A young subsea contractor maintains offshore wind foundations, oil wellheads and dam gates. It hires large vehicles today, and wants its own tethered work-class underwater vehicle with two manipulator arms. Pilots must hold station in a current, clamp onto a pipe with one arm and work a valve with the other, while watching both hands. The first vehicles go straight to paying jobs from small boats, so crews must be able to open, repair and close one on deck overnight.

The maker has a general machine shop with turning, milling, grinding, gear cutting, sheet work, welding, routing, plastics forming, printing and electronics benches, plus suppliers of castings, mouldings, composites and subsea equipment.

| Need | Target or limit |
|---|---|
| Volume | 12 a year |
| Build cost; product-specific tooling | €250,000 each; €20,000 in all |
| Depth | 1,000 m |
| Supply (given) | 250 V DC, 14 kW at the vehicle, 17 mm tether |
| Thrust ahead, sideways, vertical | 1.9, 1.5, 0.65 kN |
| Each arm | 50 kg, held 800 mm from its first turning axis |
| Grip | one hand: pipe up to 300 mm; other: T-handles of 12.7 mm bar |
| View | pan 160°, tilt 100° |
| Size without arms and tether | 2.2 x 1.2 x 1.4 m |
| Mass in air | 470 kg |
| Trim, both arms fitted | neutral in sea water, within 5° of level |
| Deck temperature | -15 to 60 °C |
| Lifting (given) | one 22 mm shackle pin, 3 times the weight in a seaway |

## Design

**Thrust from 14 kW**

Power is the tightest limit, so I start there. Ahead and sideways thrust stand as 1.9 to 1.5, and atan(1.5/1.9) is 38°. Vectored thrusters at 38° to the keel line therefore serve both needs, with 1.9/cos 38° = 2.41 kN between them.

The vehicle's width leaves room for ducts of about 260 mm. With a 228 mm propeller on a 56 mm hub, the water passes through 0.038 m². Four horizontal thrusters would give 603 N each. At 55% efficiency that takes 2.1 kW at each shaft. With two vertical thrusters, the pump, lamps and electronics, the vehicle would draw about 14.7 kW, which is too much. Eight thrusters at 301 N bring the total to 11.7 kW. I take eight, in four stacked pairs, plus two verticals on the centre line.

Four larger ducts would also save power, but they would need a second motor type. The cost aim decides for one motor, used eleven times per vehicle: ten thrusters and the hydraulic pump. It gives 9.5 N·m at 1,500 rpm and drives the propeller directly. I expect about 340 N from each horizontal thruster, for 5.8 N·m. A 3 cm³ pump at 175 bar asks 3 x 17.5/2π = 8.4 N·m before friction, which must still be checked against the 9.5.

**Keeping the sea out**

A dry motor would need a shaft seal against 101 bar. I fill motors, camera drives and valve boxes with oil instead, and spring-loaded compensators hold it slightly above the sea's pressure. The seals then see under 1 bar.

The main electronics stay dry, in two tubes of 270 mm outside and 246 mm inside. One tube on the centre line would block the vertical jets and the lift point, so the two lie high and outboard, where their lift also steadies the vehicle. In aluminium such a tube weighs 33 kg; wound carbon fibre weighs 19 kg and is bought. Its end caps are turned aluminium. The blind one is 38 mm thick and bends at about 145 MPa at full depth.

**A frame that nearly floats**

The side plates are 25.4 mm polypropylene, routed from sheet. The same outline in 12 mm aluminium would add some 15 kg of weight in water per side, and about 24 litres of foam to carry it. Polypropylene creeps, so the crane holds the side plates through metal: stainless lift plates, two aluminium cross members, stays and mid rails.

Three times 570 kg, the mass I arrive at below, is 16.8 kN. The foremost eye puts 82% of that on the front cross member. If the stays took nothing, it would bend at 6.84 kN x 375 mm where it steps down to 60 mm high, or 168 MPa; 6061-T6 yields at about 240. The eye is 19 mm thick, and the 22 mm pin bears on it at 40 MPa.

The beams are sawn aluminium box section with plugs in their ends. The front one also takes the arms' moment, about 640 N·m at each side plate. Through bare M8 screws 150 mm apart that would press on the plastic at 21 MPa. Steel sleeves of 20 mm bring it down to 8.4 MPa.

**Arms that hold 50 kg**

With the arm straight, the load hangs 728 mm from the shoulder's lift pivot: 357 N·m, or about 420 with the arm's own weight. An electric joint would need a large reducer in a sealed case at every axis. A hydraulic cylinder does it with one pump, and valves with pilot checks hold the load without brakes.

A cylinder's lever is shortest at its closed end, 32.6 mm. A 25 mm bore at 175 bar gives 280 N·m there and fails. A 32 mm bore gives 14.0 kN and 457 N·m. There the upper arm points 50° down, and with the forearm raised the load alone asks 295; level, the cylinder has 682. One cylinder design, with 70 mm of stroke, works slew, lift and elbow on both arms: six per vehicle, each joint turning 91°.

- The elbow needs about 240 N·m, with the forearm's own weight, and gets at least 342 by pulling.
- Slew needs about 250 N·m if the vehicle lists 30°, and also gets 342.
- The starboard arm rolls as well, to bring its hand square to a handle. Two 28 mm rack pistons on a pinion give 389 N·m for the 364 needed.
- The wrists turn endlessly on 32 cm³ hydraulic motors rated 50 N·m. A 50 kg load held 100 mm off the axis asks 49. Even with its valve shut such a motor creeps; how fast must be measured.

At the weakest section, the barrel's mouth, 190 bar gives 130 MPa in 6061-T6. A cylinder's rear pin is loaded halfway between the arm's plates. At 25 mm it bends at about 190 MPa; at 16 mm it would see over 700.

The port hand is a linked claw, 370 mm between its open tips. The starboard hand is a small jaw notched for the T-handle. Grip pistons run inside the wrist spindles and pull with 10.5 kN in the claw. In the jaw a 70 bar relief limits the pull to 4.2 kN, to spare its fingers.

**Seeing the hands**

Two cameras hang under the nose on a pan and a tilt module of one design. Each has a 0.2 N·m motor and a 100:1 strain wave reducer, good for 15 N·m; the cameras' weight asks about 2.4. A pin ends each range, 180° of pan and 120° of tilt. The module creeps to it at power-up to find its zero.

**Making twelve a year**

A mould for the propeller alone would eat most of the tooling money, so propellers are printed in nylon powder and ducts are turned from cast nylon tube. The one forming tool goes to the pod covers, 4 mm ASA with 2° of draft, and one shape serves both sides. Plates are routed or laser cut, brackets are bent, and housings are milled or turned and hard anodised. Pins and racks are hardened and ground 420 steel. Foam is routed from slab. Motors, valves, pump, cameras, lamps, sonar, seals and connectors are bought.

**Leads, hoses and the order of work**

The tether's strength ends in a socket pinned to the lift plates, and a slack tail goes on to the junction box. Each thruster, lamp and camera has its own lead from a pod. About half of them run aft, tied to hangers under the decks and clear of the propellers. Most of an arm's hoses arch from a shelf to the shoulder, and that loop is the slack for its motion.

The beams, hydraulics and thruster beams go onto the starboard plate, then the upper frame with lift plates, decks and vertical thrusters. The port plate closes the frame. Lamps, camera head, arms, pods and covers follow. For service, a pod's cover comes off with two screws and two more free the foam ahead of the pod. With its leads unplugged and the front cap's four screws out, the electronics tray draws out forward with the pod in place. Whether one night is enough must be timed on deck. Four screws hold an arm to the frame.

**Check against the brief**

- Depth: to be tested. I estimate that the pod tubes buckle at 180 bar, against 101.
- Supply: to be tested. I estimate about 13.8 kW with full thrust and the pump working. All motors at peak would ask more, so the controller shares out the 56 A that 14 kW gives at 250 V.
- Thrust: to be tested; I expect 2.16, 1.68 and 0.74 kN. The current they can hold against must be worked out.
- Arms: to be proof-loaded. By calculation slew, lift and elbow hold 50 kg at both ends of travel, with the load 813 mm from the slew axis to port and 864 to starboard. Roll isn't shown: its 7% to spare rests on an estimated arm weight. Its friction must be worked out, and the 130 bar relief raised if it falls short.
- Grip: met, 370 mm at the claw's tips against 300, and a 12.7 mm notch in the jaw.
- View: met, 180° and 120° against 160° and 100°. The lens angle must take in both hands, and isn't chosen yet.
- Size: met, about 1.92 x 1.07 x 1.26 m with the cameras swung out and the sonar on top, against 2.2 x 1.2 x 1.4.
- Mass: missed. With arms, oil and pressure-proof foam I estimate 570 kg against 470. Boats need a crane to suit: before release the buyer must accept 570 kg, and 16.8 kN in a seaway, or 100 kg must come out, which the model still carries.
- Trim: to be tested in a tank; I estimate neutral and within 3°, with 32 kg of lead at the stern.
- Deck temperature: to be tested. The wrist bearings have 0.23 mm of play and lose 0.18 at -20 °C.
- Lifting: to be proof-loaded.
- Cost, tooling and volume: not costed; quotes and shop hours must be set against €250,000, €20,000 and 12 a year before release. One motor type, one cylinder, stock sections, printed propellers and a single forming tool serve them.

Some weak spots stay open. 420 steel resists sea water less well than 316, so it relies on zinc anodes and rinsing, which a soak test must prove. The upper arm twists about 1.4° under full roll torque. A load on one claw finger bends the grip rod, which is why that rod is hardened and has a larger thread; its safe side load must be worked out. The arms have no position sensors, so the pilot steers by eye.

design.py (build123d, millimetres) builds the pieces and their assembly, and ends with product, the parts list, where each made piece names the folder of its shop programs. Its other words: bodies: what moves as one, the first standing still; joins: how the copies of a body hold; joints: a tree, each at 0 in the pose drawn; stops: copies that meet at the end of a range; loops: pins that close a linkage; couples: gears, screws, belts and cables; cables: drawn only; order: each copy with the way it comes from, and how far; show: about six seconds of the product at work; yearly: how many are made in a year; spec: the ratings, loads, sizes and flows of such a product; drives: what moves each axis; tools: tool points with their payload; balances: it walks, flies, swims or balances. Part 1 of 5:

FILE: design.py
"""Electric work-class ROV: ten ducted thrusters, two electronics pods, a pan and tilt camera head and two hydraulic arms.

x runs to port, the bow is toward -y, and heights are counted from the keel.
"""

import math
from collections import defaultdict, namedtuple
from contextlib import contextmanager
from functools import cache

from build123d import *


X, Y, Z = Vector(1, 0, 0), Vector(0, 1, 0), Vector(0, 0, 1)
BOTH = (-1, 1)
ON_BASE = (Align.CENTER, Align.CENTER, Align.MIN)

# ---------------------------------------------------------------- Sizes

# Frame
keel = 705.5
half_length, half_width, plate_t = 875, 530, 25.4
inner = half_width - plate_t
side_half, side_h, edge_r = 850, 1035, 4
deck_z, deck_in = 805, 140
deck_top = deck_z + plate_t
frame_y = 190  # the two main cross frames
member_z, member_top = 745, 880
barrel_x, barrel_d = inner - 22, 12  # barrel nuts
deck_screws_y = (-760, -420, 0, 420, 760)
member_screw_z, saddle_screw_z = 775, 900
rail_z, rail_w, rail_h = 480, 25.4, 50.8
stay_foot, stay_head, stay_w, stay_t = (470, rail_z), (235, member_screw_z), 22, 4.76
stay_length, stay_tie = math.dist(stay_foot, stay_head), 125
wall, beam_r = 3.175, 0.8  # of the box beams
beam_w, beam_h = 177.8, 44.45
front_beam, floor_beams, rear_beam = (-656, 37), ((-130, 74), (130, 74)), (650, 158)  # middles, as (y, z); all stand clear of the vertical thrusters' jets
beam_screw_y, front_screw_y, plug_screw_x = 55, 75, inner - 16
plug_short, plug_long = 30, 172
plate_sleeve_d = 20  # the front beam's outer screws clamp sleeves on its plugs, which bear the arms' moment in the side plates
dowel_d, dowel_reach, beam_dowel_y, member_dowel_z = 6, 12, 14, 793  # dowels place beams and cross members on the side plates
anode_d, anode_h, anode_stud = 28, 12, 12  # each group of made aluminium pieces that plastic parts from the rest has an anode
pencil_d, pencil_h, pencil_stud = 14, 16, 8  # the anode of small groups
floor_t, floor_x, floor_y = 20, 420, 265
floor_z = floor_beams[0][1] + beam_h / 2
floor_top = floor_z + floor_t
spine_t, spine_top, eye_z = 4.76, 1205, 1175  # lift point
eyes_y = (80, 120)  # the foremost eye is over the centre of mass; the next serves without the arms
tether_pin, tether_rise, termination_length = (0, eye_z), 50, 235  # the pin as (y, z)
spine_half = frame_y - plate_t / 2

# Ways of leads and hoses
lead_d, feed_d, feed_thread, hose_d, main_d, suction_d, wire_d = 8, 16, 20, 6, 11, 19, 4
lead_hangers_y, lead_hanger_x, lead_hanger_w, lead_hanger_screw, lead_shelf_z = [290 * (k - 1.5) for k in range(4)], 170, 50, (153, 14), 728
feed_lane, lanes = 64, [84 + 9 * k for k in range(7)]
hose_shelf_y, hose_shelf_z, bundle_x, bundle_size = -512, 124, 450, (44, 13)
tie_w, tie_t, tie_hole = 4.8, 1.3, 8
camera_lead_x = -59  # where the lower camera's lead comes down

# Pods, covers and buoyancy
pod_x, pod_z, pod_d, pod_bore, pod_length, pod_front = 338, 1005, 270, 246, 1240, -560
pod_flange, pod_spigot, blind_spigot = 14, 36, 24  # the cap with the connectors is thicker, for its holes
pod_sockets = [(34 * (k - 2.5), y) for y in (5, 45) for k in range(6)]
saddle_half, saddle_screw_x, arch_screw_x, arch_ledge = 152, 70, 143, 55
liner_w, liner_t = 75, 1  # rubber between a pod and each saddle and clamp
slab_t, under_slab_t, slab_end = 25, 33, 860
cover_z = deck_top + slab_t
cover_half, cover_h, cover_straight, cover_r, cover_draft, cover_t = 165, 333, 670, 135, 2, 4
window_half, window_h = 610, 175
strip_half, strip_w, strip_t, strip_end_y = 660, 50, 22, 610
drop_y, drop_size = -668, (214, 70)  # where the leads go down through the deck
nose_half, nose_h, nose_front, nose_back, nose_bevel, nose_edge_r = 170, 335, 835, 520, 80, 8
nose_screws = [(s * 152, y) for s in BOTH for y in (570, 650)]
sonar_at, sonar_d, sonar_socket, sonar_lug = (80, 712), 80, 50, 55
block_t, centre_size, centre_screw = 76.2, (316, 300), (152, 100)  # the hidden floats, cut from thick slab
mid_float_t, mid_float_half, mid_float_screw_x = 68, 218, 330
rail_float_half, rail_float_from, rail_float_to = 440, -172, 28
mid_float_ways = {"port pack": (175, -41), "starboard pack": (-255, -41), "pump": (92, 40), "oil": (-150, 130)}  # where leads and a hose pass through it
tray_y, tray_w, tray_length, tray_t, tray_lip = -40, 200, 1050, 2.28, 22

# Thrusters; along the axis, z = 0 is the duct's mouth
vector_angle = 38
mouth_x, mouth_y, stack = 400, 415, 155
duct_d, duct_bore, duct_length = 260, 232, 120
motor_d, stator_d, spigot_d = 88, 76, 80
hub_d, hub_from, hub_to, pin_z = 56, 15, 62, 58
blades, blade_tip, blade_pitch, blade_edge_r = 3, 114, 215, 0.5
blade_rows = ((20, 58, 12), (50, 54, 9), (82, 54, 6), (blade_tip + 2, 56, 3.5))  # radius, sweep in degrees, thickness
nose_d, seal_z, strut_z, strut_d, strut_wall = 62, 64, 86, 9.525, 2
tube_from, tube_to, spigot_length, thruster_length = 152, 348, 18, 400
front_bearing_z, stator_from, stator_to, plate_z, driver_z = 152, 184, 282, 296, 315
spring_room, cup_floor, ledge_bore, cup_pin, cup_pin_z = 1.5, 310, 57, (32, 30), 308  # the pin as radius and angle
cartridge_d, cartridge_head, cartridge_seat, cartridge_length, end_cap_roof = 42, 48, 396, 52, 382  # of a motor's compensator
socket_z, clamp_z, drive_pin_d, drive_pin_length = 362, 230, 5, 30
pylon_t, pylon_half, pylon_foot, foot_bolt_y, clamp_screw_y, clamp_h = 40, 65, 16, 28, 54, 55
carrier_w, carrier_h = 101.6, 38.1  # the beams that carry the horizontal thrusters
pylon_h = stack - carrier_h / 2
sin_v, cos_v = math.sin(math.radians(vector_angle)), math.cos(math.radians(vector_angle))
clamp_x, carrier_y = mouth_x - clamp_z * sin_v, mouth_y + clamp_z * cos_v
carrier_screw_y, carrier_lamp_x, crush_d = 28, 30, 15.875
camera_lead_y = carrier_w / 2 - carrier_y + lead_d / 2  # the lower camera's lead is tied to the back of the front one of these beams

# Camera head; along a module's axis, z = 0 is the lid's joint
case_w, case_length, lid_t, shaft_out = 88.9, 108, 8, 4
case_screw_z, case_screw_y, lid_screw = 33, 30, 36
spline_z, spline_to, cup_to, carrier_z = 51.5, 58, 81, 19
pan_x, pan_y, pan_top, tilt_z = 12, -810, 706, 430
# The cameras turn half round between the two lower thrusters. A pin ends each range; at power-up each module creeps to it, and counts from there.
pan_range, tilt_range = (-65, 115), (-40, 80)
stop_r, stop_angle, stop_d, stop_length, stop_out, stop_play = 26, 25, 8, 20, 7, 0.2
spline_d, flexspline_pilot = 60, 10  # on which the reducer is centred
pan_end = pan_top - case_length - shaft_out
tilt_face_x = pan_x - 20
sheet_t, sheet_r = 3.04, 3.5
hanger_y, hanger_t, hanger_foot = -690, 4.76, 643
cheek_z, cheek_h, cheek_front = pan_top - case_screw_z, 60, pan_y - 95
camera_d, camera_gap, camera_front, camera_length, camera_lift = 84, 120, 178, 245, 8
band_x, band_w, band_t, hub_t = 20, 12, 0.8, 16
lamp_z, lamp_y, lamp_x = 578, -765, 420

# Arms; a link's x runs along it, y across it, and z is up when it lies level
arm_y, base_pad = -900, 6.35
bar, shock_bar, roll_bar, wrist_bar = 175, 190, 130, 150  # the pump's pressure, and those at which port reliefs let a joint give way
link_t, link_gap, block_w = 9.53, 85, 82.6
link_width = link_gap + 2 * link_t
base_z = front_beam[1] + beam_h / 2 + base_pad
arm_z = base_z + link_t + link_gap / 2
web_y, web_w, web_bolt, web_screws, base_post = -22, 32, -102, (-175, -240, -305), (-305, 62)
base_screws = [(x, web_y) for x in web_screws] + [base_post]  # into the front beam
pin_d, bush_d, eye_w, eye_r, lug_w, lug_r = 16, 18, 20, 15, 44, 17
anchor_d, anchor_bush_d, anchor_eye_r, anchor_head = 25, 28, 19.5, 32  # a cylinder's rear pin is loaded half way between the plates
bush_grip = 0.07  # by which a bush is larger than its seat
small_bush_over, bush_over = 0.1, 0.13  # the middle of D11 on bores of 16, and of 20 to 30: the pins still turn at -20 C
running_play, hardness = 0.04, 46  # of the ground pins and shafts; HRC
claw_rod_hardness = 34  # HRC; tempered further, so that its thread stays tough
lever, anchor = 49, 219  # from a joint to the two pins of its cylinder
cylinder_closed, stroke = 180, 70
closed_angle, open_angle = (math.degrees(math.acos((lever**2 + anchor**2 - length**2) / (2 * lever * anchor))) for length in (cylinder_closed, cylinder_closed + stroke))
swing = open_angle - closed_angle  # of each joint, a little over 90
slew_anchor = (-anchor * math.sin(math.radians(closed_angle + swing / 2)), anchor * math.cos(math.radians(closed_angle + swing / 2)))
slew_face, flange_screw = 34, (29, 31)
shoulder = (55, 15)
upper_length, elbow_anchor_z = 290, 65
# The block between the upper plates lies along the lift cylinder at its lowest; its x is counted from that cylinder's rear pin
brace_angle, brace_drop, brace_r, brace_notch_r = math.degrees(math.asin(lever / anchor)), 40, 15.5, 12
brace_dowels_x, brace_bolts_x, brace_dowel_d, brace_dowel_length = (-110, -5), (-84, -48), 12, 30
brace_dowel_play, brace_slot_play = 0.03, 0.6  # one dowel stands in a hole of each plate, the other in a slot that points at it
elbow_anchor = (upper_length - math.sqrt(anchor**2 - elbow_anchor_z**2), elbow_anchor_z)
slew_range, lift_range, elbow_range, roll_range = (-swing / 2, swing / 2), (-50, swing - 50), (20 - swing, 20), (-90, 90)
lift_lug_angle = math.radians(lift_range[0] - closed_angle)
lift_lug = (shoulder[0] + lever * math.cos(lift_lug_angle), shoulder[1] + lever * math.sin(lift_lug_angle))
elbow_lug_angle = math.pi - math.asin(elbow_anchor_z / anchor) - math.radians(closed_angle + elbow_range[1])
elbow_lug = (lever * math.cos(elbow_lug_angle), lever * math.sin(elbow_lug_angle))
wrist_z, wrist_x, wrist_w, wrist_h, wrist_length, motor_plate_t = 80, 119, 63.5, 69.85, 103, 12
forearm_end, guard_from, guard_t = 242, 22, 2.28
wrist_screws = [(z, s * 26) for z in (35, 85) for s in BOTH]
guard_screws_x = (34, 64, 170, 228)
Arm = namedtuple("Arm", "name x inboard slew lift elbow wrist")
starboard_arm, port_arm = Arm("starboard", -460, 1, 0, -42, -20, 10), Arm("port", 410, -1, -4.5, -28, -55, 8)

# Cylinders
bore_d, rod_d, barrel_od, barrel_from, bore_from = 32, 16, 44, 16, 30
piston_d, ground_rod_d, gland_bore = bore_d - 0.3, rod_d - 0.02, rod_d + 0.3  # pistons and rods ride on guide rings, and touch no metal
piston_length, gland_spigot, gland_flange, eye_reach = 15, 13, 13, 35.5
bore_to, rod_length = bore_from + piston_length + stroke + gland_spigot, cylinder_closed - bore_from - eye_reach
rear_port_z, front_port_z = 24, bore_to + 6.5
guide_w, guide_t, piston_seal_z, piston_guide_z, piston_seal_root, rod_seal_root, scraper_d = 4, 1.55, 6, 11, 24.5, 20.9, 20

# Wrist spindle and grip cylinder
journal_d, spindle_flange, spindle_end, grip_floor, grip_spigot, grip_flange = 45, 104.6, 112.6, 34.6, 23, 12
spindle_d = journal_d - 0.2  # its bushes close by 0.18 on a deck at -20 C
swivel_land, swivel_root = journal_d - 0.3, journal_d - 4  # the seals run in a bore of 45 H7, and between the bushes only they touch
# Spline B17x14 to DIN 5482, as tip and root diameter and play; its flanks are straight
spline_teeth, spline_pitch_d, spline_tooth, hub_spline, shaft_spline = 9, 14.4, 3.3, (17, 14, 0), (16.5, 13.5, 0.06)
neck_dowel_reach = 8
grip_ports, grip_rings = (38, 82.5), (31.5, 60, 87.5)
hand_z = spindle_end + grip_flange  # a hand's z = 0

# Hands: x across the fingers, z along the forearm
head_gap, head_t, finger_t, badge_t, palm_length, finger_pin_d = 42, 6.35, 6.35, 1.52, 36, 12
palm_screws = [(s * x, z) for x, z in ((22, 9.5), (29, 29)) for s in BOTH]
claw_heel, claw_knee, claw_tip, claw_link, claw_link_t, finger_gap = (-55, 25), (109, 172), (86, 319), 50, 7.94, 28
claw_pivot, claw_tip_r, jaw_pivot, jaw_tip_r = 82, 9, 34, 2.5
jaw_slot_angle, jaw_slot, jaw_tip, jaw_tie = 9, (33, 39.5), (20, 80), (6, 34)
t_bar_d, t_bar_z, t_bar_bite = 12.7, 24, 0.6  # the jaw's notch for a half-inch T-bar


def shut_angle(pivot_x, tip, tip_r):
    """By which a finger turns until its tip is on the centre line."""
    return math.degrees(math.atan2(*tip) + math.asin((pivot_x - tip_r) / math.hypot(*tip)))


def claw_pin(angle):
    heel = Vector(*claw_heel).rotate(Axis.Z, angle)
    return heel.Y + math.sqrt(claw_link**2 - (claw_pivot + heel.X) ** 2)


# Where the rod's pin stands ahead of the pivots: as drawn, closed, with the piston at the bottom of its bore, and opened. The tips meet with stroke to spare,
# and the jaw's then cross. reach: from the rod's shoulder to that pin; bar: the most that it grips with
Hand = namedtuple("Hand", "name neck_d neck pivot_x pivot_z pin closed bottom opened reach bar")
claw = Hand("Claw", 60, 86, claw_pivot, 140, claw_pin(0), claw_pin(shut_angle(claw_pivot, claw_tip, claw_tip_r)), 39.5, 70, 56, bar)
jaw = Hand("Jaw", 42, 32, jaw_pivot, 122, jaw_pivot * math.tan(math.radians(jaw_slot_angle)), -19, -19, 18, 34, 70)

# Roll actuator of the starboard shoulder; z along the arm
roll_length, roll_w, roll_h, roll_cover_t, rack_z, rack_y, rack_d, rack_length = 56, 76, 128, 12, 35, 32, 28, 172
roll_module, roll_teeth, pinion_from, pinion_to, roll_shaft_d, cross_pin_x = 3, 18, 23, 49, 30, 14
pot_d, pot_length, pot_seat, end_plate_t, tie_y, rack_travel = 34, 103, 6, 15.88, 55, 42.5
roll_face = roll_length + roll_cover_t + 1
lead_in_angle, pot_lead_in = 20, 1.5  # of the cone that takes a pot's O-ring into its seat

# Hydraulic pack and junction box
box_x, box_y, box_h, box_wall, box_roof, manifold_h, junction_base_t = 224, 140, 68, 10, 6, 46, 12.7
gasket_sheet, gasket_t = 1.5, 1.25  # as cut, and as squeezed
stations = [32 * (k - 2.5) for k in range(6)]
box_screws = [(x, s * (box_y - box_wall) / 2) for x in (-96, 0, 96) for s in BOTH]
gallery_y, gallery_z, gallery_slant, work_port_x = 17, 25, 10, 8
work_port_z = {-1: 38, 1: 13}  # A and B stand in two rows, to leave room for a spanner
pack_x, pack_y = 215, -190
pump_at, comp_y, filter_at = (-40, 40), 165, (280, 20)
G14, G12 = (13.157, 1.337), (20.955, 1.814)  # pipe threads G1/4 and G1/2, as diameter and pitch

# Circuit boards, as (width, length, screw holes)
board_t = 1.6
driver_d, head_board_d = 72, 66
driver_screws = [(32 * math.cos(a), 32 * math.sin(a)) for a in map(math.radians, (90, 210, 330))]
bridge_x = (-16, 0, 16)
driver_wires = [(-24.5, 4), (-24.5, -3), *[(x + 8, -0.5) for x in bridge_x]]  # supply and phases
driver_plug, hall_wires = (-11, 22), [(3 * k, -26.2) for k in range(-2, 3)]
head_board_screws, head_plug, phase_plug, plug_pitch = [(0, -28), (0, 28)], (-3.75, -7.5), (-2.5, 16), 2.5
lead_notch, notch_w = (10, 16), 6  # the motor's leads come through the head board here
valve_plug, coil_plugs = (34, 24), [(0.65 * x, -14) for x in stations]
control_plugs = {"bus": (-4, -38), "multiplexer": (-18, 38), "compass": (4, 38), "depth sensor": (46, 2), "leak probe": (46, 18), "lamp dimmer": (-46, 12)}
# The fuse board's branches, as fuse and load in A. A motor has a plug in each row: power with earth, and bus
MOTORS = range(1, 7)
power_branches = {**{f"motor {k}": (12, 7) for k in MOTORS}, "converter": (3.15, 2), "dimmer": (2, 1.2), "lamp 1": (1, 0.6), "lamp 2": (1, 0.6)}
low_branches = {"control board": (2, 0.75), "camera": (1, 0.25), "camera head": (3, 2), "sonar": (1, 0.35)}
branch_y, inlet_y, bus_y, feed_studs, earth_stud = -10, -64.5, -76, [(s * 12, 82) for s in BOTH], (0, -39)
fuse_plugs = {name: (16 * (k - 4.5), y) for y, row in ((branch_y, power_branches), (bus_y, [*(f"bus {k}" for k in MOTORS), *low_branches])) for k, name in enumerate(row)}
fuse_plugs |= {"from dimmer": (56, 50), "from converter": (-8, inlet_y), "valve pack": (-33, inlet_y)}
Board = namedtuple("Board", "w h screws")
fuse_board = Board(180, 210, [(x, y) for x in (-84, 0, 84) for y in (-99, 99)] + [(s * x, y) for s in BOTH for x, y in ((84, 20), (45, earth_stud[1]))])
control_board = Board(110, 90, [(x, y) for x in (-50, 50) for y in (-40, 40)])
valve_board = Board(140, 70, [(x, y) for x in (-65, 65) for y in (-30, 30)])

# ---------------------------------------------------------------- Sketches and holes

COARSE = {3: 0.5, 4: 0.7, 5: 0.8, 6: 1, 8: 1.25, 10: 1.5, 12: 1.75, 16: 2, 20: 2.5}


def outline(corners, plane=Plane.XY):
    """A face through corners (x, y). A third number rounds that corner, or chamfers it if it is negative."""
    points, ends = [Vector(c[0], c[1]) for c in corners], []
    for k, (corner, p) in enumerate(zip(corners, points)):
        size = corner[2] if len(corner) > 2 else 0
        a, b = (points[k - 1] - p).normalized(), (points[(k + 1) % len(points)] - p).normalized()
        half = math.acos(max(-1, min(1, a.dot(b)))) / 2
        back = size / math.tan(half) if size > 0 else -size
        ends.append((p + a * back, p + (a + b).normalized() * (size / math.sin(half) - size) if size > 0 else None, p + b * back))
    edges = []
    for (start, crown, end), following in zip(ends, ends[1:] + ends[:1]):
        if crown is not None:
            edges.append(Edge.make_three_point_arc(start, crown, end))
        elif (end - start).length > 1e-6:
            edges.append(Edge.make_line(start, end))
        if (following[0] - end).length > 1e-6:
            edges.append(Edge.make_line(end, following[0]))
    face = Face(Wire(edges))
    return plane * (face if face.normal_at().Z > 0 else -face)


def around(circles, plane=Plane.XY):
    """The face inside a belt laid anticlockwise round circles (x, y, r). It runs inside those of negative radius."""
    spans = []
    for (x0, y0, r0), (x1, y1, r1) in zip(circles, circles[1:] + circles[:1]):
        angle = math.atan2(y1 - y0, x1 - x0) - math.acos((r0 - r1) / math.hypot(x1 - x0, y1 - y0))
        out = Vector(math.cos(angle), math.sin(angle))
        spans.append((Vector(x0, y0) + out * r0, Vector(x1, y1) + out * r1))
    edges = []
    for (start, end), following in zip(spans, spans[1:] + spans[:1]):
        edges += [Edge.make_line(start, end), Edge.make_tangent_arc(end, end - start, following[0])]
    return plane * Face(Wire(edges))


def rounded(x0, y0, x1, y1, r, plane=Plane.XY):
    return outline([(x, y, r) for x, y in ((x0, y0), (x1, y0), (x1, y1), (x0, y1))], plane)


def lathed(corners):
    """Half the section of a round piece, from corners (diameter, z)."""
    return outline([(c[0] / 2, *c[1:]) for c in corners], Plane.XZ)


def groove(d, root, z, width=3.15):
    """The corners of a groove in a diameter d, met with rising z. The usual width takes a 2.5 mm O-ring."""
    return [(d, z - width / 2), (root, z - width / 2), (root, z + width / 2), (d, z + width / 2)]


def polar(r, angle):
    return r * math.cos(math.radians(angle)), r * math.sin(math.radians(angle))


def across(y):
    """The XZ plane at y; it is extruded toward -y."""
    return Plane.XZ.offset(-y)


# way points into the piece; mouth is the diameter of a 90 degree countersink
Bore = namedtuple("Bore", "kind at way d depth blind mouth pitch")


def drilled(at, way, d, depth, blind=False, mouth=0):
    return Bore("drill", Vector(at), way, d, depth, blind, mouth, 0)


def reamed(at, way, d, depth, blind=False):
    return Bore("ream", Vector(at), way, d, depth, blind, d + 1, 0)


def sunk(at, way, d, depth, mouth=0):
    """A flat-bottomed recess."""
    return Bore("sink", Vector(at), way, d, depth, True, mouth, 0)


def bored(at, way, d, depth, mouth=0):
    """A flat-bottomed seat to H7."""
    return Bore("bore", Vector(at), way, d, depth, True, mouth, 0)


def tapped(at, way, d, depth, blind=True, pitch=0):
    return Bore("tap", Vector(at), way, d, depth, blind, 0, pitch or COARSE[d])


def core(hole):
    """Diameter and full depth of a hole as it is drilled."""
    if hole.kind == "tap":
        return round(hole.d - hole.pitch + 0.01, 1), hole.depth + 2 * hole.pitch * hole.blind
    if hole.kind == "ream":
        return round(hole.d - (0.2 if hole.d <= 13 else 0.5), 1), hole.depth + hole.blind
    return hole.d, hole.depth


def bores(holes):
    """The solids that a list of holes takes out of a piece. Blind ones end in the point of a 140 degree drill."""
    solids = []
    for hole in holes:
        d, depth = core(hole)
        top = max(hole.mouth, hole.d)
        corners = [(0, -0.3), (top, -0.3)] + ([(top, 0), (hole.d, (top - hole.d) / 2)] if hole.mouth else []) + [(hole.d, hole.depth)]
        if depth > hole.depth:
            corners += [(d, hole.depth), (d, depth)]
        corners.append((0, depth + d / 2 * math.tan(math.radians(20)) * (hole.blind and hole.kind not in ("sink", "bore"))))
        solids.append(Plane(hole.at, z_dir=hole.way) * Solid.revolve(lathed(corners), 360, Axis.Z))
    return solids


def lead_in(hole, length):
    """The shallow cone at the mouth of a hole that an O-ring enters."""
    mouth = hole.d + 2 * length * math.tan(math.radians(lead_in_angle))
    return Plane(hole.at, z_dir=hole.way) * Solid.revolve(lathed([(0, 0), (mouth, 0), (hole.d, length), (0, length)]), 360, Axis.Z)


def anode_seat(at, way, through=0):
    """The bare thread for a button anode: blind, or through a wall so thick"""
    return tapped(at, way, 8, through or anode_stud + 1, blind=not through)


def pencil_seat(at, way, sink):
    """The bare spot face and thread for a pencil anode"""
    return [sunk(at, way, pencil_d + 1, sink), tapped(Vector(at) + way * sink, way, 6, pencil_stud + 1.5)]


def dowel_seat(at, way):
    return reamed(at, way, dowel_d - 0.03, dowel_reach + 1, blind=True)


def barrel_seat(y):
    """The two holes for a barrel nut in the edge of a frame plate that lies in XY. The nut is pressed in, and stays as its slot is set."""
    return [drilled((barrel_x, y, plate_t), -Z, barrel_d - 0.1, plate_t), drilled((inner, y, plate_t / 2), -X, 9, 38, blind=True)]


# ---------------------------------------------------------------- Frame

lamp_screws = [(lamp_y + s * 14, lamp_z - 20) for s in BOTH]
shelf_bolts = [(hose_shelf_y, hose_shelf_z + z) for z in (13, 31)]


def beside(middle, *offsets):
    return [(middle[0] + s * y, middle[1]) for y in offsets for s in BOTH]


carriers = {end: (end * carrier_y, rail_z) for end in BOTH}
side_screws = {  # what they hold: their length, and where they stand, as (y, z)
    front_beam: (40, beside(front_beam, beam_screw_y, front_screw_y)),  # four, for the arms' moment
    **{beam: (40, beside(beam, beam_screw_y)) for beam in (*floor_beams, rear_beam)},
    **{beam: (40, beside(beam, carrier_screw_y)) for beam in carriers.values()},
    "cross frames": (40, beside((0, rail_z), frame_y) + beside((0, member_screw_z), frame_y)),
    "decks": (60, [(y, deck_z + plate_t / 2) for y in deck_screws_y] + beside((0, saddle_screw_z), frame_y)),
}
side_dowels = [at for beam in (front_beam, *floor_beams, rear_beam, *carriers.values()) for at in beside(beam, beam_dowel_y)] + beside((0, member_dowel_z), frame_y)
spare_holes = [(k * frame_y / 2, 1010) for k in range(-2, 3)] + [(y, 34) for y in (-475, -355, -230, -155, 405, 495)] + [(-745, z) for z in (290, 315)]  # for skids and tools
plate_sleeves = beside(front_beam, front_screw_y)
bare_screws = [at for _, spots in side_screws.values() for at in spots if at not in plate_sleeves]
side_plate_holes = [drilled((y, z, plate_t), -Z, d, plate_t) for d, spots in (
    (9, bare_screws), (plate_sleeve_d + 0.5, plate_sleeves), (6.6, lamp_screws + shelf_bolts + spare_holes), (dowel_d + 0.2, side_dowels)) for y, z in spots]


@cache
def make_side_plate():
    """Lies flat: its x is the vehicle's y, its y the height."""
    edge = [(820, 0, 70), (side_half, deck_z), (side_half, side_h, 50), (-side_half, side_h, 95), (-side_half, deck_z, 400), (-772, 235, 110), (-side_half, 150, 60), (-side_half, 0, 40)]
    windows = [
        rounded(228, cover_z, 775, 985, 25), rounded(-150, cover_z, 150, 985, 25), rounded(-775, cover_z, -228, 985, 25),
        outline([(228, 510, 35), (760, 510, 35), (772, 800, 35), (228, 800, 35)]),
        rounded(-150, 475, 150, 800, 55),
        outline([(-720, 510, 35), (-228, 510, 35), (-228, 800, 35), (-762, 800, 35)]),
        outline([(48, 108, 25), (555, 108, 20), (555, 195, 25), (745, 195, 30), (756, 445, 30), (210, 445, 25), (210, 322, 35), (48, 322, 30)]),
        outline([(-48, 108, 25), (-48, 322, 30), (-210, 322, 35), (-210, 445, 25), (-700, 445, 70), (-668, 195, 110), (-445, 195, 25), (-445, 108, 20)]),
    ]
    with BuildPart() as plate:
        extrude(outline(edge), plate_t)
        extrude(windows, plate_t, mode=Mode.SUBTRACT)
        fillet(plate.faces().filter_by(Plane.XY).edges(), edge_r)
        add(bores(side_plate_holes), mode=Mode.SUBTRACT)
    return plate.part


slab_screws = [(pod_x + s * 90, y) for s, y in ((-1, -560), (1, -380), (-1, 560), (1, 380))]
under_slab_screws = [(440, -790), (240, -790), (215, -275)]
end_float_inserts = [(s * 30, -95) for s in BOTH]
end_float_screws = [(pod_x + x, y - cover_straight) for x, y in end_float_inserts]
saddle_screws = [(pod_x + s * saddle_screw_x, end * frame_y) for s in BOTH for end in BOTH]
pod_deck_holes = (
    [hole for y in deck_screws_y for hole in barrel_seat(y)]
    + [drilled((x, y, plate_t), -Z, 9, plate_t) for x, y in saddle_screws + end_float_screws + [(x, -y) for x, y in nose_screws if x > 0] + [(centre_screw[0], s * centre_screw[1]) for s in BOTH]]
    + [tapped((x, y, plate_t), -Z, 8, plate_t, blind=False) for x, y in slab_screws + under_slab_screws]
    + [tapped((lead_hanger_screw[0], y + s * lead_hanger_screw[1], plate_t), -Z, 6, plate_t, blind=False) for y in lead_hangers_y for s in BOTH]
)


def lead_drop():
    return rounded(pod_x - drop_size[0] / 2, drop_y - drop_size[1] / 2, pod_x + drop_size[0] / 2, drop_y + drop_size[1] / 2, 14)


@cache
def make_pod_deck():
    """The port deck; turned over, it is the starboard one."""
    with BuildPart() as deck:
        extrude(rounded(deck_in, -half_length, inner, half_length, 35), plate_t)
        extrude(lead_drop(), plate_t, mode=Mode.SUBTRACT)
        add(bores(pod_deck_holes), mode=Mode.SUBTRACT)
    return deck.part


spine_bolts = [(s * x, z) for s in BOTH for x, z in ((foot_bolt_y, member_screw_z), (54, 850))]
member_dowels = [dowel_seat((s * inner, member_dowel_z, plate_t / 2), -s * X) for s in BOTH]
cross_member_holes = (
    [tapped((s * inner, member_screw_z, plate_t / 2), -s * X, 8, 18) for s in BOTH] + member_dowels
    + [drilled((x, z, plate_t), -Z, 9, plate_t) for x, z in spine_bolts + [(s * stay_head[0], stay_head[1]) for s in BOTH]]
    + [drilled((s * (pod_x + t * saddle_screw_x), member_z, plate_t / 2), Y, 9, deck_z - member_z) for s in BOTH for t in BOTH]
)


@cache
def make_cross_member():
    half = [(inner, member_z), (inner, deck_z), (deck_in - 10, deck_z, 9), (deck_in - 10, member_top, 25)]
    with BuildPart() as member:
        extrude(outline(half + [(-x, *rest) for x, *rest in reversed(half)]), plate_t)
        add(bores(cross_member_holes), mode=Mode.SUBTRACT)
    return member.part


mid_rail_holes = [hole for s in BOTH for hole in (
    tapped((s * inner, 0, 0), -s * X, 8, 18), drilled((s * stay_foot[0], -rail_w / 2, 0), Y, 9, rail_w), tapped((s * mid_float_screw_x, 0, -rail_h / 2), Z, 8, 16))]


@cache
def make_mid_rail():
    with BuildPart() as rail:
        Box(2 * inner, rail_w, rail_h)
        add(bores(mid_rail_holes), mode=Mode.SUBTRACT)
    return rail.part


@cache
def make_stay():
    """Pairs of these carry the lift from the mid rails up to the cross members."""
    with BuildPart() as stay:
        extrude(around([(0, 0, stay_w / 2), (stay_length, 0, stay_w / 2)]), stay_t)
        with Locations((0, 0), (stay_tie, 0), (stay_length, 0)):
            Hole(4.5)
    return stay.part


def box_beam(w, h, holes):
    with BuildPart() as beam:
        Box(2 * inner, w, h)
        fillet(beam.edges().filter_by(Axis.X), beam_r)
        Box(2 * inner, w - 2 * wall, h - 2 * wall, mode=Mode.SUBTRACT)
        add(bores(holes), mode=Mode.SUBTRACT)
    return beam.part


def top_holes(points, h, d):
    return [drilled((x, y, h / 2), -Z, d, wall) for x, y in points]


def bolt_holes(points, h, d, access):
    """A bolt clamps the upper wall alone; its tool comes through the lower one, where the beam also floods."""
    return top_holes(points, h, d) + [drilled((x, y, -h / 2), Z, access, wall, mouth=access + 1) for x, y in points]


def post_points(arm):
    """Where an arm's base bolts stand, as (x, y) from the middle of the front beam."""
    return [(arm.x + arm.inboard * side, arm_y - along - front_beam[0]) for along, side in base_screws]


plug_screws, beam_anode = [(s * plug_screw_x, 0) for s in BOTH], (-plug_screw_x, 34)
floor_screws = [(s * 400, 0) for s in BOTH]
ballast_x, ballast_y, ballast_screw_x, anode_screw_x = 250, 22, 60, 35
ballast_screws = [(s * ballast_x + t * ballast_screw_x, ballast_y) for s in BOTH for t in BOTH]
anode_screws = [(s * anode_screw_x, 0) for s in BOTH]
pylon_bolts = [(s * (clamp_x + t * foot_bolt_y * cos_v), t * foot_bolt_y * sin_v) for s in BOTH for t in BOTH]  # on the rear beam; the front one is turned half round
lamp_feet = [(carrier_lamp_x + s * 18, 0) for s in BOTH]
front_beam_holes = top_holes(post_points(starboard_arm) + post_points(port_arm), beam_h, 11) + top_holes([(0, 0)], beam_h, 6.6)  # and one to flood it
pump_nut = (pump_at[0], pump_at[1] + foot_bolt_y - floor_beams[1][0])  # under the floor, it hangs into the beam
floor_beam_holes = top_holes([*plug_screws, beam_anode], beam_h, 9) + bolt_holes(floor_screws, beam_h, 9, 20) + top_holes([pump_nut], beam_h, 25)
rear_beam_holes = top_holes(plug_screws, beam_h, 9) + bolt_holes(ballast_screws + anode_screws, beam_h, 9, 20)
thruster_beam_holes = top_holes(plug_screws, carrier_h, 9) + [drilled((x, y, carrier_h / 2), -Z, 16, carrier_h) for x, y in pylon_bolts] + bolt_holes([(-x, y) for x, y in lamp_feet], carrier_h, 6.6, 12)
thruster_beam_holes += [drilled((s * (lead_d + tie_hole) / 2 - camera_lead_x, -carrier_w / 2, 0), Y, tie_hole, wall) for s in BOTH]  # for a lead's tie


@cache
def make_front_beam():
    return box_beam(beam_w, beam_h, front_beam_holes)


@cache
def make_floor_beam():
    return box_beam(beam_w, beam_h, floor_beam_holes)


@cache
def make_rear_beam():
    return box_beam(beam_w, beam_h, rear_beam_holes)


@cache
def make_thruster_beam():
    return box_beam(carrier_w, carrier_h, thruster_beam_holes)


plug_dowels = [dowel_seat((0, s * beam_dowel_y, 0), X) for s in BOTH]


def plug_holes(h, screw_y, tops=((inner - plug_screw_x, 0),), d=8):
    top = h / 2 - wall - 0.15
    return [tapped((0, s * screw_y, 0), X, 8, 18) for s in BOTH] + plug_dowels + [tapped((x, y, top), -Z, d, 2 * top if d > 8 else 16, blind=d == 8) for x, y in tops]


def plug(length, w, h, holes):
    """Fills a beam's end, at x = 0, and takes the side plate's screws"""
    with BuildPart() as block:
        Box(length, w - 2 * wall - 0.3, h - 2 * wall - 0.3, align=(Align.MIN, Align.CENTER, Align.CENTER))
        chamfer(block.edges().filter_by(Axis.Z).group_by(Axis.X)[-1], 1)
        add(bores(holes), mode=Mode.SUBTRACT)
    return block.part


beam_plug_holes = plug_holes(beam_h, beam_screw_y, [(inner - plug_screw_x, y) for y in (0, beam_anode[1])])
thruster_beam_plug_holes = plug_holes(carrier_h, carrier_screw_y)
starboard_arm_plug_holes = plug_holes(beam_h, front_screw_y, [(inner + x, y) for x, y in post_points(starboard_arm)], 10) + beam_plug_holes[:2]
port_arm_plug_holes = plug_holes(beam_h, front_screw_y, [(inner - x, -y) for x, y in post_points(port_arm)], 10) + beam_plug_holes[:2]


@cache
def make_beam_plug():
    return plug(plug_short, beam_w, beam_h, beam_plug_holes)


@cache
def make_thruster_beam_plug():
    return plug(plug_short, carrier_w, carrier_h, thruster_beam_plug_holes)


@cache
def make_starboard_arm_plug():
    return plug(plug_long - 45, beam_w, beam_h, starboard_arm_plug_holes)


@cache
def make_port_arm_plug():
    return plug(plug_long, beam_w, beam_h, port_arm_plug_holes)


manifold_feet = [(s * 70, 83) for s in BOTH]
comp_feet, filter_feet = [(s * 90, t * 62) for s, t in ((-1, -1), (1, 1))], [(0, s * 42) for s in BOTH]
comp_x = 190
floor_holes = (
    [drilled((x, y0 + y, floor_t), -Z, 9, floor_t) for y0, _ in floor_beams for x, y in floor_screws]
    + [tapped((s * pack_x + x, pack_y + y, floor_t), -Z, 8, floor_t, blind=False) for s in BOTH for x, y in manifold_feet]
    + [drilled((pump_at[0], pump_at[1] + s * foot_bolt_y, floor_t), -Z, 9, floor_t) for s in BOTH]
    + [tapped((s * comp_x + x, comp_y + y, floor_t), -Z, 8, floor_t, blind=False) for s in BOTH for x, y in comp_feet]
    + [tapped((filter_at[0] + x, filter_at[1] + y, floor_t), -Z, 8, floor_t, blind=False) for x, y in filter_feet]
)


@cache
def make_floor():
    """Carries the hydraulics, and is cut back round the jets of the vertical thrusters"""
    with BuildPart() as floor:
        extrude(rounded(-floor_x, -floor_y, floor_x, floor_y, 30), floor_t)
        with Locations(*[(0, end * vertical_y) for end in BOTH]):
            Hole(duct_r)
        add(bores(floor_holes), mode=Mode.SUBTRACT)
    return floor.part


spine_flange, spine_flange_top, spine_foot, spine_knee, spine_r = 76, 32, 748, 878, 10
rib_half, rib_z, rib_leg, rib_r = 149, 1131, 34, 5
rib_bolts = [(s * y, z) for s in BOTH for y, z in ((42, 1158), (rib_half - 12, 1149))]  # below the eyes, clear of a shackle with a 22 mm pin
padeye_t = 4 * spine_t
junction_z = 965
junction_feet = [(s * 60, junction_z + t * 35) for s in BOTH for t in BOTH]  # as (y, z)
lift_flange_holes = [drilled((s * spine_half, z, x), -s * X, 9, spine_t) for s in BOTH for x, z in spine_bolts if x > 0]
eye_holes = [(s * y, eye_z, 24) for s in BOTH for y in eyes_y] + [(*tether_pin, 12.5)] + [(y, z, 9) for y, z in rib_bolts]
spine_holes = eye_holes + [(y, z, 70) for y in (-100, 0, 100) for z in (825, 1078)] + [(y, z, 6.6) for y, z in junction_feet]


def channel(half, legs, t, r, plane):
    """The section of a bent channel: its back lies on the x axis, and legs (left, right) stand toward +y."""
    return outline([(-half, legs[0]), (-half, 0, r + t), (half, 0, r + t), (half, legs[1]), (half - t, legs[1]), (half - t, t, r), (t - half, t, r), (t - half, legs[0])], plane)


@cache
def make_lift_plate():
    """Two stand back to back between the cross members; their flanges run up past the eyes, and bear a pull to the side.
    It lies flat: x is the vehicle's y, y the height"""
    with BuildPart() as plate:
        extrude(channel(spine_half, (spine_flange, spine_flange), spine_t, spine_r, across(spine_top)), spine_top - spine_foot)
        extrude(outline([(spine_knee, spine_flange), (spine_top, spine_flange_top), (spine_top, spine_flange)], Plane.YZ), spine_half, both=True, mode=Mode.SUBTRACT)
        add(bores([drilled((y, z, spine_t), -Z, d, spine_t) for y, z, d in spine_holes]), mode=Mode.SUBTRACT)
        add(bores(lift_flange_holes), mode=Mode.SUBTRACT)
    return plate.part


eye_rib_holes = [drilled((y, z - rib_z, spine_t), -Z, d, spine_t) for y, z, d in eye_holes]


@cache
def make_eye_rib():
    """One on each side doubles the eyes, and leads a pull to the side into the lift plates' flanges. Its heel is on the x axis"""
    with BuildPart() as rib:
        extrude(angle_section(spine_top - rib_z, rib_leg, spine_t, rib_r, Plane.YZ), rib_half, both=True)
        add(bores(eye_rib_holes), mode=Mode.SUBTRACT)
    return rib.part


lead_hanger_half = (deck_z - lead_shelf_z + sheet_t) / 2
lead_tie_w = lanes[-1] - lanes[0] + lead_d


lead_hanger_holes = [drilled((-t * lead_hanger_half, s * lead_hanger_screw[1], lead_hanger_x - lead_hanger_screw[0]), t * X, d, sheet_t) for t, d in ((-1, 6.6), (1, 11)) for s in BOTH]  # for its screws, and their key
lead_hanger_holes += [drilled((-lead_hanger_half, 0, lead_hanger_x - x), X, tie_hole, sheet_t) for x in (*[feed_lane + s * (feed_d + tie_hole) / 2 for s in BOTH], lanes[-1] + (lead_d + tie_hole) / 2)]


@cache
def make_lead_hanger():
    """Hangs under a deck; a pod's leads are tied down on its long leg, clear of the propellers. Its web lies flat, with x upward"""
    with BuildPart() as hanger:
        extrude(channel(lead_hanger_half, (lead_hanger_x - feed_lane + 20, lead_hanger_x - deck_in), sheet_t, sheet_r, across(0)), lead_hanger_w / 2, both=True)
        add(bores(lead_hanger_holes), mode=Mode.SUBTRACT)
    return hanger.part


@cache
def make_hose_shelf():
    """An arm's hoses are tied down on it, below the lower duct. Its heel is on the y axis."""
    middle, half = inner - bundle_x, (bundle_size[0] + tie_hole) / 2
    with BuildPart() as shelf:
        extrude(angle_section(middle + half + 8, 44, sheet_t, sheet_r, across(0)), 15, both=True)
        add(bores([drilled((middle + s * half, 0, 0), Z, tie_hole, sheet_t) for s in BOTH] + [drilled((0, 0, z - hose_shelf_z + sheet_t), X, 6.6, sheet_t) for _, z in shelf_bolts]), mode=Mode.SUBTRACT)
    return shelf.part


# ---------------------------------------------------------------- Pods, covers and buoyancy

saddle_holes = (
    [tapped((pod_x + s * saddle_screw_x, deck_top, plate_t / 2), Y, 8, 28) for s in BOTH]
    + [tapped((pod_x + s * arch_screw_x, pod_z - 1, plate_t / 2), -Y, 6, 26) for s in BOTH]
    + barrel_seat(saddle_screw_z)
)


@cache
def make_saddle():
    with BuildPart() as saddle:
        extrude(outline([(pod_x - saddle_half, deck_top, 3), (inner, deck_top), (inner, pod_z - 1, 3), (pod_x - saddle_half, pod_z - 1, 3)]), plate_t)
        with Locations((pod_x, pod_z)):
            Hole(pod_d / 2 + liner_t)
        add(bores(saddle_holes), mode=Mode.SUBTRACT)
    return saddle.part


def cover_section(inset=0):
    """Half the cover's outline from its foot to its crown, as corners (x, z)."""
    lean = math.tan(math.radians(cover_draft))
    return [(cover_half - inset, 0), (cover_half - inset - lean * (cover_h - inset), cover_h - inset, cover_r - inset), (0, cover_h - inset)]


arch_top = cover_z + cover_h - cover_t - pod_z
pod_clamp_holes = [drilled((s * arch_screw_x, arch_ledge, plate_t / 2), -Y, 6.6, arch_ledge - 1) for s in BOTH] + [tapped((0, arch_top, plate_t / 2), -Y, 8, 22)]


@cache
def make_pod_clamp():
    """Squeezes the pod into its saddle, and carries the cover. The origin is on the pod's axis."""
    half = [(saddle_half, 1), (saddle_half, arch_ledge, 2), (arch_screw_x - 11, arch_ledge, 5), (arch_screw_x - 11, 125, 60), (45, arch_top, 60)]
    with BuildPart() as clamp:
        extrude(outline(half + [(-x, *rest) for x, *rest in reversed(half)]), plate_t)
        Hole(pod_d / 2 + liner_t)
        add(bores(pod_clamp_holes), mode=Mode.SUBTRACT)
    return clamp.part


def cover_body(inset=0):
    half = cover_section(inset)
    with BuildPart() as body:
        extrude(outline(half[:2] + [(-x, *rest) for x, *rest in half[1::-1]], across(cover_straight)), 2 * cover_straight)
        revolve(outline([(0, 0)] + half, across(cover_straight)), Axis((0, cover_straight, 0), Z), 180)
        revolve(outline([(0, 0)] + half, across(-cover_straight)), Axis((0, -cover_straight, 0), -Z), 180)
    return body.part


strip_screws_y = (-strip_end_y, -frame_y, frame_y, strip_end_y)
vent_x, vents_y = 31, [80 * k for k in range(-8, 9)]  # along both sides of the rub strip: the air leaves here as the vehicle is launched
pod_cover_holes = [drilled((0, y, cover_h), -Z, 9, cover_t) for y in strip_screws_y] + [drilled((s * vent_x, y, cover_h), -Z, 9, cover_t + 1) for s in BOTH for y in vents_y]


def cover_windows():
    """As (y, z): the long window outboard, and the two ports over the pod clamps' screws."""
    return [rounded(-window_half, -40, window_half, window_h, 20, Plane.YZ), *[rounded(s * frame_y - 24, 194, s * frame_y + 24, 236, 10, Plane.YZ) for s in BOTH]]


@cache
def make_pod_cover():
    with BuildPart() as cover:
        add(cover_body())
        add(cover_body(cover_t), mode=Mode.SUBTRACT)
        extrude(cover_windows(), 2 * cover_half, mode=Mode.SUBTRACT)
        add(bores(pod_cover_holes), mode=Mode.SUBTRACT)
    return cover.part


rub_strip_holes = [hole for y in strip_screws_y for hole in (sunk((0, y, strip_t), -Z, 17, 8), drilled((0, y, strip_t - 8), -Z, 9, strip_t - 8))]


@cache
def make_rub_strip():
    with BuildPart() as strip:
        extrude(rounded(-strip_w / 2, -strip_half, strip_w / 2, strip_half, 10), strip_t)
        fillet(strip.faces().sort_by(Axis.Z)[-1].edges(), edge_r)
        add(bores(rub_strip_holes), mode=Mode.SUBTRACT)
    return strip.part


deck_float_holes = [drilled((x, y, slab_t), -Z, 9, slab_t) for x, y in slab_screws + end_float_screws if y < 0]
under_float_holes = [drilled((x, y, under_slab_t), -Z, 9, under_slab_t) for x, y in under_slab_screws + end_float_screws]


@cache
def make_deck_float():
    """Four of these lie between the decks and the covers."""
    with BuildPart() as slab:
        extrude(rounded(pod_x - cover_half - 1, -slab_end, inner - 1, -frame_y - plate_t / 2 - 2, 35), slab_t)
        extrude(lead_drop(), slab_t, mode=Mode.SUBTRACT)
        add(bores(deck_float_holes), mode=Mode.SUBTRACT)
    return slab.part


@cache
def make_under_float():
    x0, x1 = pod_x - cover_half, inner - 1
    with BuildPart() as slab:
        extrude(outline([(x0, -slab_end, 35), (x1, -slab_end, 35), (x1, -235, 20), (x0, -235, 20), (x0, -540, 5), (195, -540, 12), (195, -705, 12), (x0, -705, 5)]), under_slab_t)
        extrude(lead_drop(), under_slab_t, mode=Mode.SUBTRACT)
        add(bores(under_float_holes), mode=Mode.SUBTRACT)
    return slab.part


trim_size = (310, 62, 46)


@cache
def make_trim_float():
    with BuildPart() as block:
        extrude(rounded(-trim_size[0] / 2, 0, trim_size[0] / 2, trim_size[1], 6), trim_size[2])
    return block.part


def float_section():
    """Of the nose float, as (y, z) with the tip toward +y."""
    return [(nose_back, 0), (nose_front - nose_bevel, 0, 40), (nose_front, nose_bevel, 60), (nose_front, nose_h - nose_bevel + 15, 60), (nose_front - nose_bevel + 15, nose_h, 40), (nose_back, nose_h)]


nose_float_holes = [sunk((x, y, 0), Z, 16, 26) for x, y in nose_screws] + [sunk((s * sonar_lug - sonar_at[0], sonar_at[1], nose_h), -Z, 16, 26) for s in BOTH] + [sunk((-sonar_at[0], sonar_at[1], nose_h), -Z, sonar_d + 0.4, sonar_socket), drilled((-sonar_at[0], sonar_at[1], 0), Z, 25, nose_h - sonar_socket)]


@cache
def make_nose_float():
    with BuildPart() as block:
        extrude(outline(float_section(), Plane.YZ), nose_half, both=True)
        fillet(block.faces().filter_by(Axis.X).edges(), nose_edge_r)
        add(bores(nose_float_holes), mode=Mode.SUBTRACT)
    return block.part


# The hidden floats lie forward, against the arms' weight. With syntactic foam it weighs 570 kg and is neutral, within 3 degrees of level; the lead on the rear beam trims it
vertical_y = frame_y + plate_t / 2 + pylon_h
centre_float_holes = [sunk((s * centre_screw[1], 0, nose_half - centre_screw[0]), Y, 16, 26) for s in BOTH]
beam_float_size = (690, beam_w - 2 * wall - 1, beam_h - 2 * wall - 0.6)


@cache
def make_tunnel_float():
    """Four of these are stacked behind the nose, round the front vertical thruster"""
    r = duct_r + 8
    with BuildPart() as slab:
        extrude(rounded(-nose_half, vertical_y - 90, nose_half, nose_back, 6), block_t)
        with Locations((0, vertical_y)):
            Hole(r)
    return slab.part


@cache
def make_centre_float():
    """Stands on its edge beside the lift plates"""
    with BuildPart() as slab:
        extrude(rounded(-centre_size[0] / 2, 0, centre_size[0] / 2, centre_size[1], 10), block_t)
        add(bores(centre_float_holes), mode=Mode.SUBTRACT)
    return slab.part

@cache
def make_arch_float():
    """Slices of a lining that is bonded into the cover, over the pod; y = 0 is the cover's foot, and +x is outboard"""
    (x0, _), (x1, top, r), _ = cover_section(cover_t + 0.1)
    hollow, axis = pod_d / 2 + 2, pod_z - cover_z
    with BuildPart() as slab:
        extrude(outline([(-x0, 0), (x0, 0), (x1, top, r), (-x1, top, r)]), block_t)
        extrude(outline([(-hollow, -5), (hollow, -5), (hollow, axis + hollow, hollow - 0.01), (-hollow, axis + hollow, hollow - 0.01)]), block_t, mode=Mode.SUBTRACT)
        extrude(outline([(0, -5), (cover_half, -5), (cover_half, window_h + 5), (0, window_h + 5)]), block_t, mode=Mode.SUBTRACT)
    return slab.part


end_float_holes = [sunk((x, y, block_t), -Z, 16, 26) for x, y in end_float_inserts]


@cache
def make_end_float():
    """Three of these are stacked in the round front end of each cover. Two screws free the stack, and the pod's tray then draws out forward"""
    with BuildPart() as slab:
        Cylinder(146, block_t, align=ON_BASE)
        with Locations((0, -42, 0)):
            Box(300, 200, block_t, align=(Align.CENTER, Align.MIN, Align.MIN), mode=Mode.SUBTRACT)
        add(bores(end_float_holes), mode=Mode.SUBTRACT)
    return slab.part


mid_float_screws = [(s * mid_float_screw_x, end * frame_y) for s in BOTH for end in BOTH]
mid_float_holes = [drilled((x, y, mid_float_t), -Z, d, mid_float_t) for d, spots in ((9, mid_float_screws), (30, mid_float_ways.values())) for x, y in spots]


@cache
def make_mid_float():
    """Two of these bear up against the mid rails, between the jets of the vertical thrusters."""
    with BuildPart() as slab:
        extrude(rounded(2 - inner, -mid_float_half, inner - 2, mid_float_half, 20), mid_float_t)
        add(bores(mid_float_holes), mode=Mode.SUBTRACT)
    return slab.part


rail_float_holes = [drilled((*at, rail_h), -Z, 30, rail_h) for way, at in mid_float_ways.items() if "pack" in way]


@cache
def make_rail_float():
    """Lies on the mid floats, behind the front mid rail"""
    with BuildPart() as slab:
        extrude(rounded(-rail_float_half, rail_float_from, rail_float_half, rail_float_to, 10), rail_h)
        add(bores(rail_float_holes), mode=Mode.SUBTRACT)
    return slab.part


@cache
def make_beam_float():
    """Fills the middle of a box beam"""
    length, w, h = beam_float_size
    with BuildPart() as bar:
        extrude(rounded(-length / 2, -w / 2, length / 2, w / 2, 8), h)
    return bar.part


cap_screws = [polar((pod_d + pod_bore) / 4, 45 + 90 * k) for k in range(4)]
tray_screws, pod_earth = [(s * 60, tray_y - 16) for s in BOTH], (45, 85, pod_spigot)
feed_socket, test_port, pod_anode = (0, 88), (0, -85), anode_seat((60, -85, -pod_flange), Z)
# Screws in these holes push against the tube's seal ring, and jack the cap out
jacking_holes = [tapped((*polar((pod_d + pod_bore) / 4, 90 * k), -pod_flange), Z, 5, pod_flange, blind=False) for k in range(4)]
pod_cap_holes = [drilled((x, y, -pod_flange), Z, 5.5, pod_flange) for x, y in cap_screws] + jacking_holes + [pod_anode]
connector_cap_holes = (
    pod_cap_holes
    + [tapped(pod_earth, -Z, 4, 9.2)]
    + [tapped((x, y, -pod_flange), Z, 12, pod_flange + pod_spigot, blind=False, pitch=1.5) for x, y in pod_sockets + [test_port]]
    + [tapped((*feed_socket, -pod_flange), Z, feed_thread, pod_flange + pod_spigot, blind=False, pitch=1.5)]
    + [tapped((x, y, pod_spigot), -Z, 6, 12) for x, y in tray_screws]
)
pod_rings = (7, 16)


def pod_cap(spigot, holes):
    """The spigot enters the tube toward +z."""
    d = pod_bore - 0.1
    with BuildPart() as cap:
        revolve(lathed([(0, -pod_flange), (pod_d, -pod_flange, -1), (pod_d, 0), (d, 0), *groove(d, pod_bore - 4, pod_rings[0]), *groove(d, pod_bore - 4, pod_rings[1]), (d, spigot, -1.5), (0, spigot)]), Axis.Z)
        add(bores(holes), mode=Mode.SUBTRACT)
    return cap.part


@cache
def make_pod_cap():
    return pod_cap(blind_spigot, pod_cap_holes)


@cache
def make_connector_cap():
    return pod_cap(pod_spigot, connector_cap_holes)


# Along the tray from the connector cap: fuse board, control board, converter, lamp dimmer, multiplexer, and to starboard the compass
fuse_at, control_at, unit_at, unit_size = 150, 310, (450, 615, 780, 945), (130, 160, 45)
unit_feet = [(s * 55, s * 72) for s in BOTH]
tray_standoffs = [(x, at + y) for board, at in ((fuse_board, fuse_at), (control_board, control_at)) for x, y in board.screws]
tray_tab, tray_r = 26, 2.5


@cache
def make_tray():
    """Lies flat with its top at z = 0; lips and end tabs hang down"""
    end, side = tray_t + tray_r + 2, tray_w / 2 - tray_t - tray_r - 2
    with BuildPart() as tray:
        extrude(channel(tray_w / 2, (tray_lip, tray_lip), tray_t, tray_r, Plane((0, end, 0), x_dir=X, z_dir=Y)), tray_length - 2 * end)
        extrude(channel(tray_length / 2, (tray_tab, tray_tab), tray_t, tray_r, Plane((0, tray_length / 2, 0), x_dir=Y, z_dir=-X)), side, both=True)
        holes = [drilled((x, y, 0), -Z, 4.2, tray_t) for x, y in tray_standoffs] + [drilled((x, at + y, 0), -Z, 5.5, tray_t) for at in unit_at for x, y in unit_feet]
        holes += [drilled((x, y0, y - tray_y), way, 6.6, tray_t) for x, y in tray_screws for y0, way in ((0, Y), (tray_length, -Y))]
        add(bores(holes), mode=Mode.SUBTRACT)
    return tray.part


tray_ring_t = 15
tray_ring_holes = [tapped((x, y, tray_ring_t), -Z, 6, tray_ring_t, blind=False) for x, y in tray_screws]


@cache
def make_tray_ring():
    """Steadies the tray's far end in the tube"""
    with BuildPart() as ring:
        Cylinder(pod_bore / 2 - 0.3, tray_ring_t, align=ON_BASE)
        with Locations((0, 30)):
            Hole(65)
        add(bores(tray_ring_holes), mode=Mode.SUBTRACT)
    return ring.part


def card(face, screws, holes=()):
    with BuildPart() as board:
        extrude(face, board_t)
        add(bores(plain_holes(board_t, 3.2, *screws) + list(holes)), mode=Mode.SUBTRACT)
    return board.part


def bare_board(board, holes=()):
    return card(rounded(-board.w / 2, -board.h / 2, board.w / 2, board.h / 2, 3), board.screws, holes)


@cache
def make_fuse_board():
    return bare_board(fuse_board)


@cache
def make_control_board():
    return bare_board(control_board)


@cache
def make_valve_board():
    return bare_board(valve_board)


@cache
def make_thruster_board():
    return card(Face(Wire.make_circle(driver_d / 2)), [*driver_screws, polar(*cup_pin)], plain_holes(board_t, 1.75, *driver_wires))


@cache
def make_head_board():
    x, y = lead_notch
    return card(Face(Wire.make_circle(head_board_d / 2)) - rounded(x - notch_w / 2, y - notch_w / 2, x + notch_w / 2, head_board_d, 2), head_board_screws)


# ---------------------------------------------------------------- Thrusters

strut_ways = [Vector(*polar(1, 45 + 90 * k)) for k in range(4)]
strut_seat, strut_end = nose_d / 2 - 2, duct_bore / 2 - 0.1
duct_r, duct_seat = duct_d / 2, duct_d / 2 - 8.5
duct_holes = [sunk(way * duct_r + Z * strut_z, -way, 9.2, duct_r - duct_seat) for way in strut_ways] + [drilled(way * duct_seat + Z * strut_z, -way, 5.5, duct_seat - duct_bore / 2 + 1) for way in strut_ways]


@cache
def make_duct():
    with BuildPart() as duct:
        revolve(lathed([(238, 0, -0.8), (248, 0, -0.8), (duct_d, strut_z - 12, 200), (duct_d, duct_length, 4), (245, duct_length, 3), (duct_bore, 104, 60), (duct_bore, 30, 200)]), Axis.Z)
        add(bores(duct_holes), mode=Mode.SUBTRACT)
    return duct.part


@cache
def make_duct_strut():
    with BuildPart() as strut:
        Cylinder(strut_d / 2, strut_end - strut_seat, align=ON_BASE)
        Hole(strut_d / 2 - strut_wall)
    return strut.part


def blade_section(r, sweep, thick):
    """A lens on the cylinder of radius r, sweep degrees wide, laid flat in the plane that touches it. Both edges are fine, as it runs both ways."""
    along = Vector(0, 1, blade_pitch / (2 * math.pi * r)).normalized()
    half = math.radians(sweep) * r / 2 / along.Y
    x, y = half - blade_edge_r, blade_edge_r
    arcs = [Edge.make_three_point_arc(*[(s * u, s * v) for u, v in arc]) for s in BOTH for arc in (((x, -y), (half, 0), (x, y)), ((x, y), (0, thick / 2), (-x, y)))]
    return Plane((r, 0, (hub_from + hub_to) / 2), x_dir=along, z_dir=X) * Face(Wire(arcs))


propeller_holes = [reamed((0, 0, hub_from), Z, 16, hub_to - hub_from)]


@cache
def make_propeller():
    """Square-tipped blades of constant pitch, for a duct."""
    with BuildPart() as blade:
        loft([blade_section(*row) for row in blade_rows])
        Cylinder(blade_tip, 2 * hub_to, rotation=(0, 0, 180), align=ON_BASE, mode=Mode.INTERSECT)
    with BuildPart() as propeller:
        revolve(lathed([(0, hub_from), (hub_d - 8, hub_from), (hub_d, 30, 60), (hub_d, hub_to), (0, hub_to)]), Axis.Z)
        add([blade.part.rotate(Axis.Z, 60 + 360 * k / blades) for k in range(blades)])
        add(bores(propeller_holes), mode=Mode.SUBTRACT)
        with Locations((0, 0, pin_z - drive_pin_d / 2 - 0.2)):
            Box(drive_pin_d + 0.4, drive_pin_length + 1, 8, align=ON_BASE, mode=Mode.SUBTRACT)  # for the drive pin
    return propeller.part


@cache
def make_spinner():
    with BuildPart() as spinner:
        revolve(lathed([(5.5, hub_from), (hub_d - 8, hub_from), (hub_d - 8, hub_from - 1.5), (26, 2, 6), (10, 2), (10, 8), (5.5, 8)]), Axis.Z)
    return spinner.part


shaft_from, shaft_to, front_bearing_end = hub_from + 1, plate_z + 10, front_bearing_z + 12
shaft_seats = (16.95, 17.01, 19.96, 15.01)
thruster_shaft_holes = [tapped((0, 0, shaft_from), Z, 5, 14), drilled((0, -8, pin_z), Y, drive_pin_d - 0.03, 16)._replace(kind="ream")]


@cache
def make_thruster_shaft():
    """Ground where the seals run, and under the bearings and the rotor"""
    land, front, rotor, rear = shaft_seats
    with BuildPart() as shaft:
        revolve(lathed([
            (0, shaft_from), (15.96, shaft_from, -0.5), (15.96, hub_to), (land, hub_to + 1.5), (land, front_bearing_z - 1.1), (16.2, front_bearing_z - 1.1), (16.2, front_bearing_z),
            (front, front_bearing_z), (front, front_bearing_end), (23, front_bearing_end), (23, stator_from), (rotor, stator_from), (rotor, stator_to - 0.5), (19, stator_to),
            (19, plate_z + 1), (rear, plate_z + 1), (rear, shaft_to, -0.5), (0, shaft_to)]), Axis.Z)
        add(bores(thruster_shaft_holes), mode=Mode.SUBTRACT)
    return shaft.part


cap_screw_z, cap_ring_z = (tube_from + 6, tube_to - 6), (tube_from + 13.5, tube_to - 13.5)
spigot_fit = spigot_d - 0.06
seal_cap_holes = [hole for way in strut_ways for hole in (sunk(way * (nose_d / 2) + Z * strut_z, -way, 9.7, 2), tapped(way * strut_seat + Z * strut_z, -way, 5, 12))] + [
    tapped((0, s * spigot_fit / 2, cap_screw_z[0]), -s * Y, 4, 9.5) for s in BOTH]


@cache
def make_seal_cap():
    """Holds the two lip seals and the front bearing, which takes the thrust both ways, on a shoulder and on a circlip."""
    end = tube_from + spigot_length
    seat_d = 40  # J7, for a 6203: only its inner ring is pressed, so it keeps its play in cold water
    with BuildPart() as cap:
        revolve(lathed([
            (30, seal_z, -0.8), (hub_d, seal_z), (nose_d, seal_z + 12, 30), (nose_d, 98, 40), (motor_d, 136, 50), (motor_d, tube_from), (spigot_fit, tube_from),
            *groove(spigot_fit, spigot_d - 4, cap_ring_z[0]), (spigot_fit, end, -1), (seat_d, end, -0.8), *groove(seat_d, 42.5, front_bearing_end + 1.85 / 2, 1.85)[::-1],
            (seat_d, front_bearing_z), (33, front_bearing_z), (33, 120), (20, 120), (20, seal_z + 14), (30, seal_z + 14)]), Axis.Z)
        add(bores(seal_cap_holes), mode=Mode.SUBTRACT)
    return cap.part
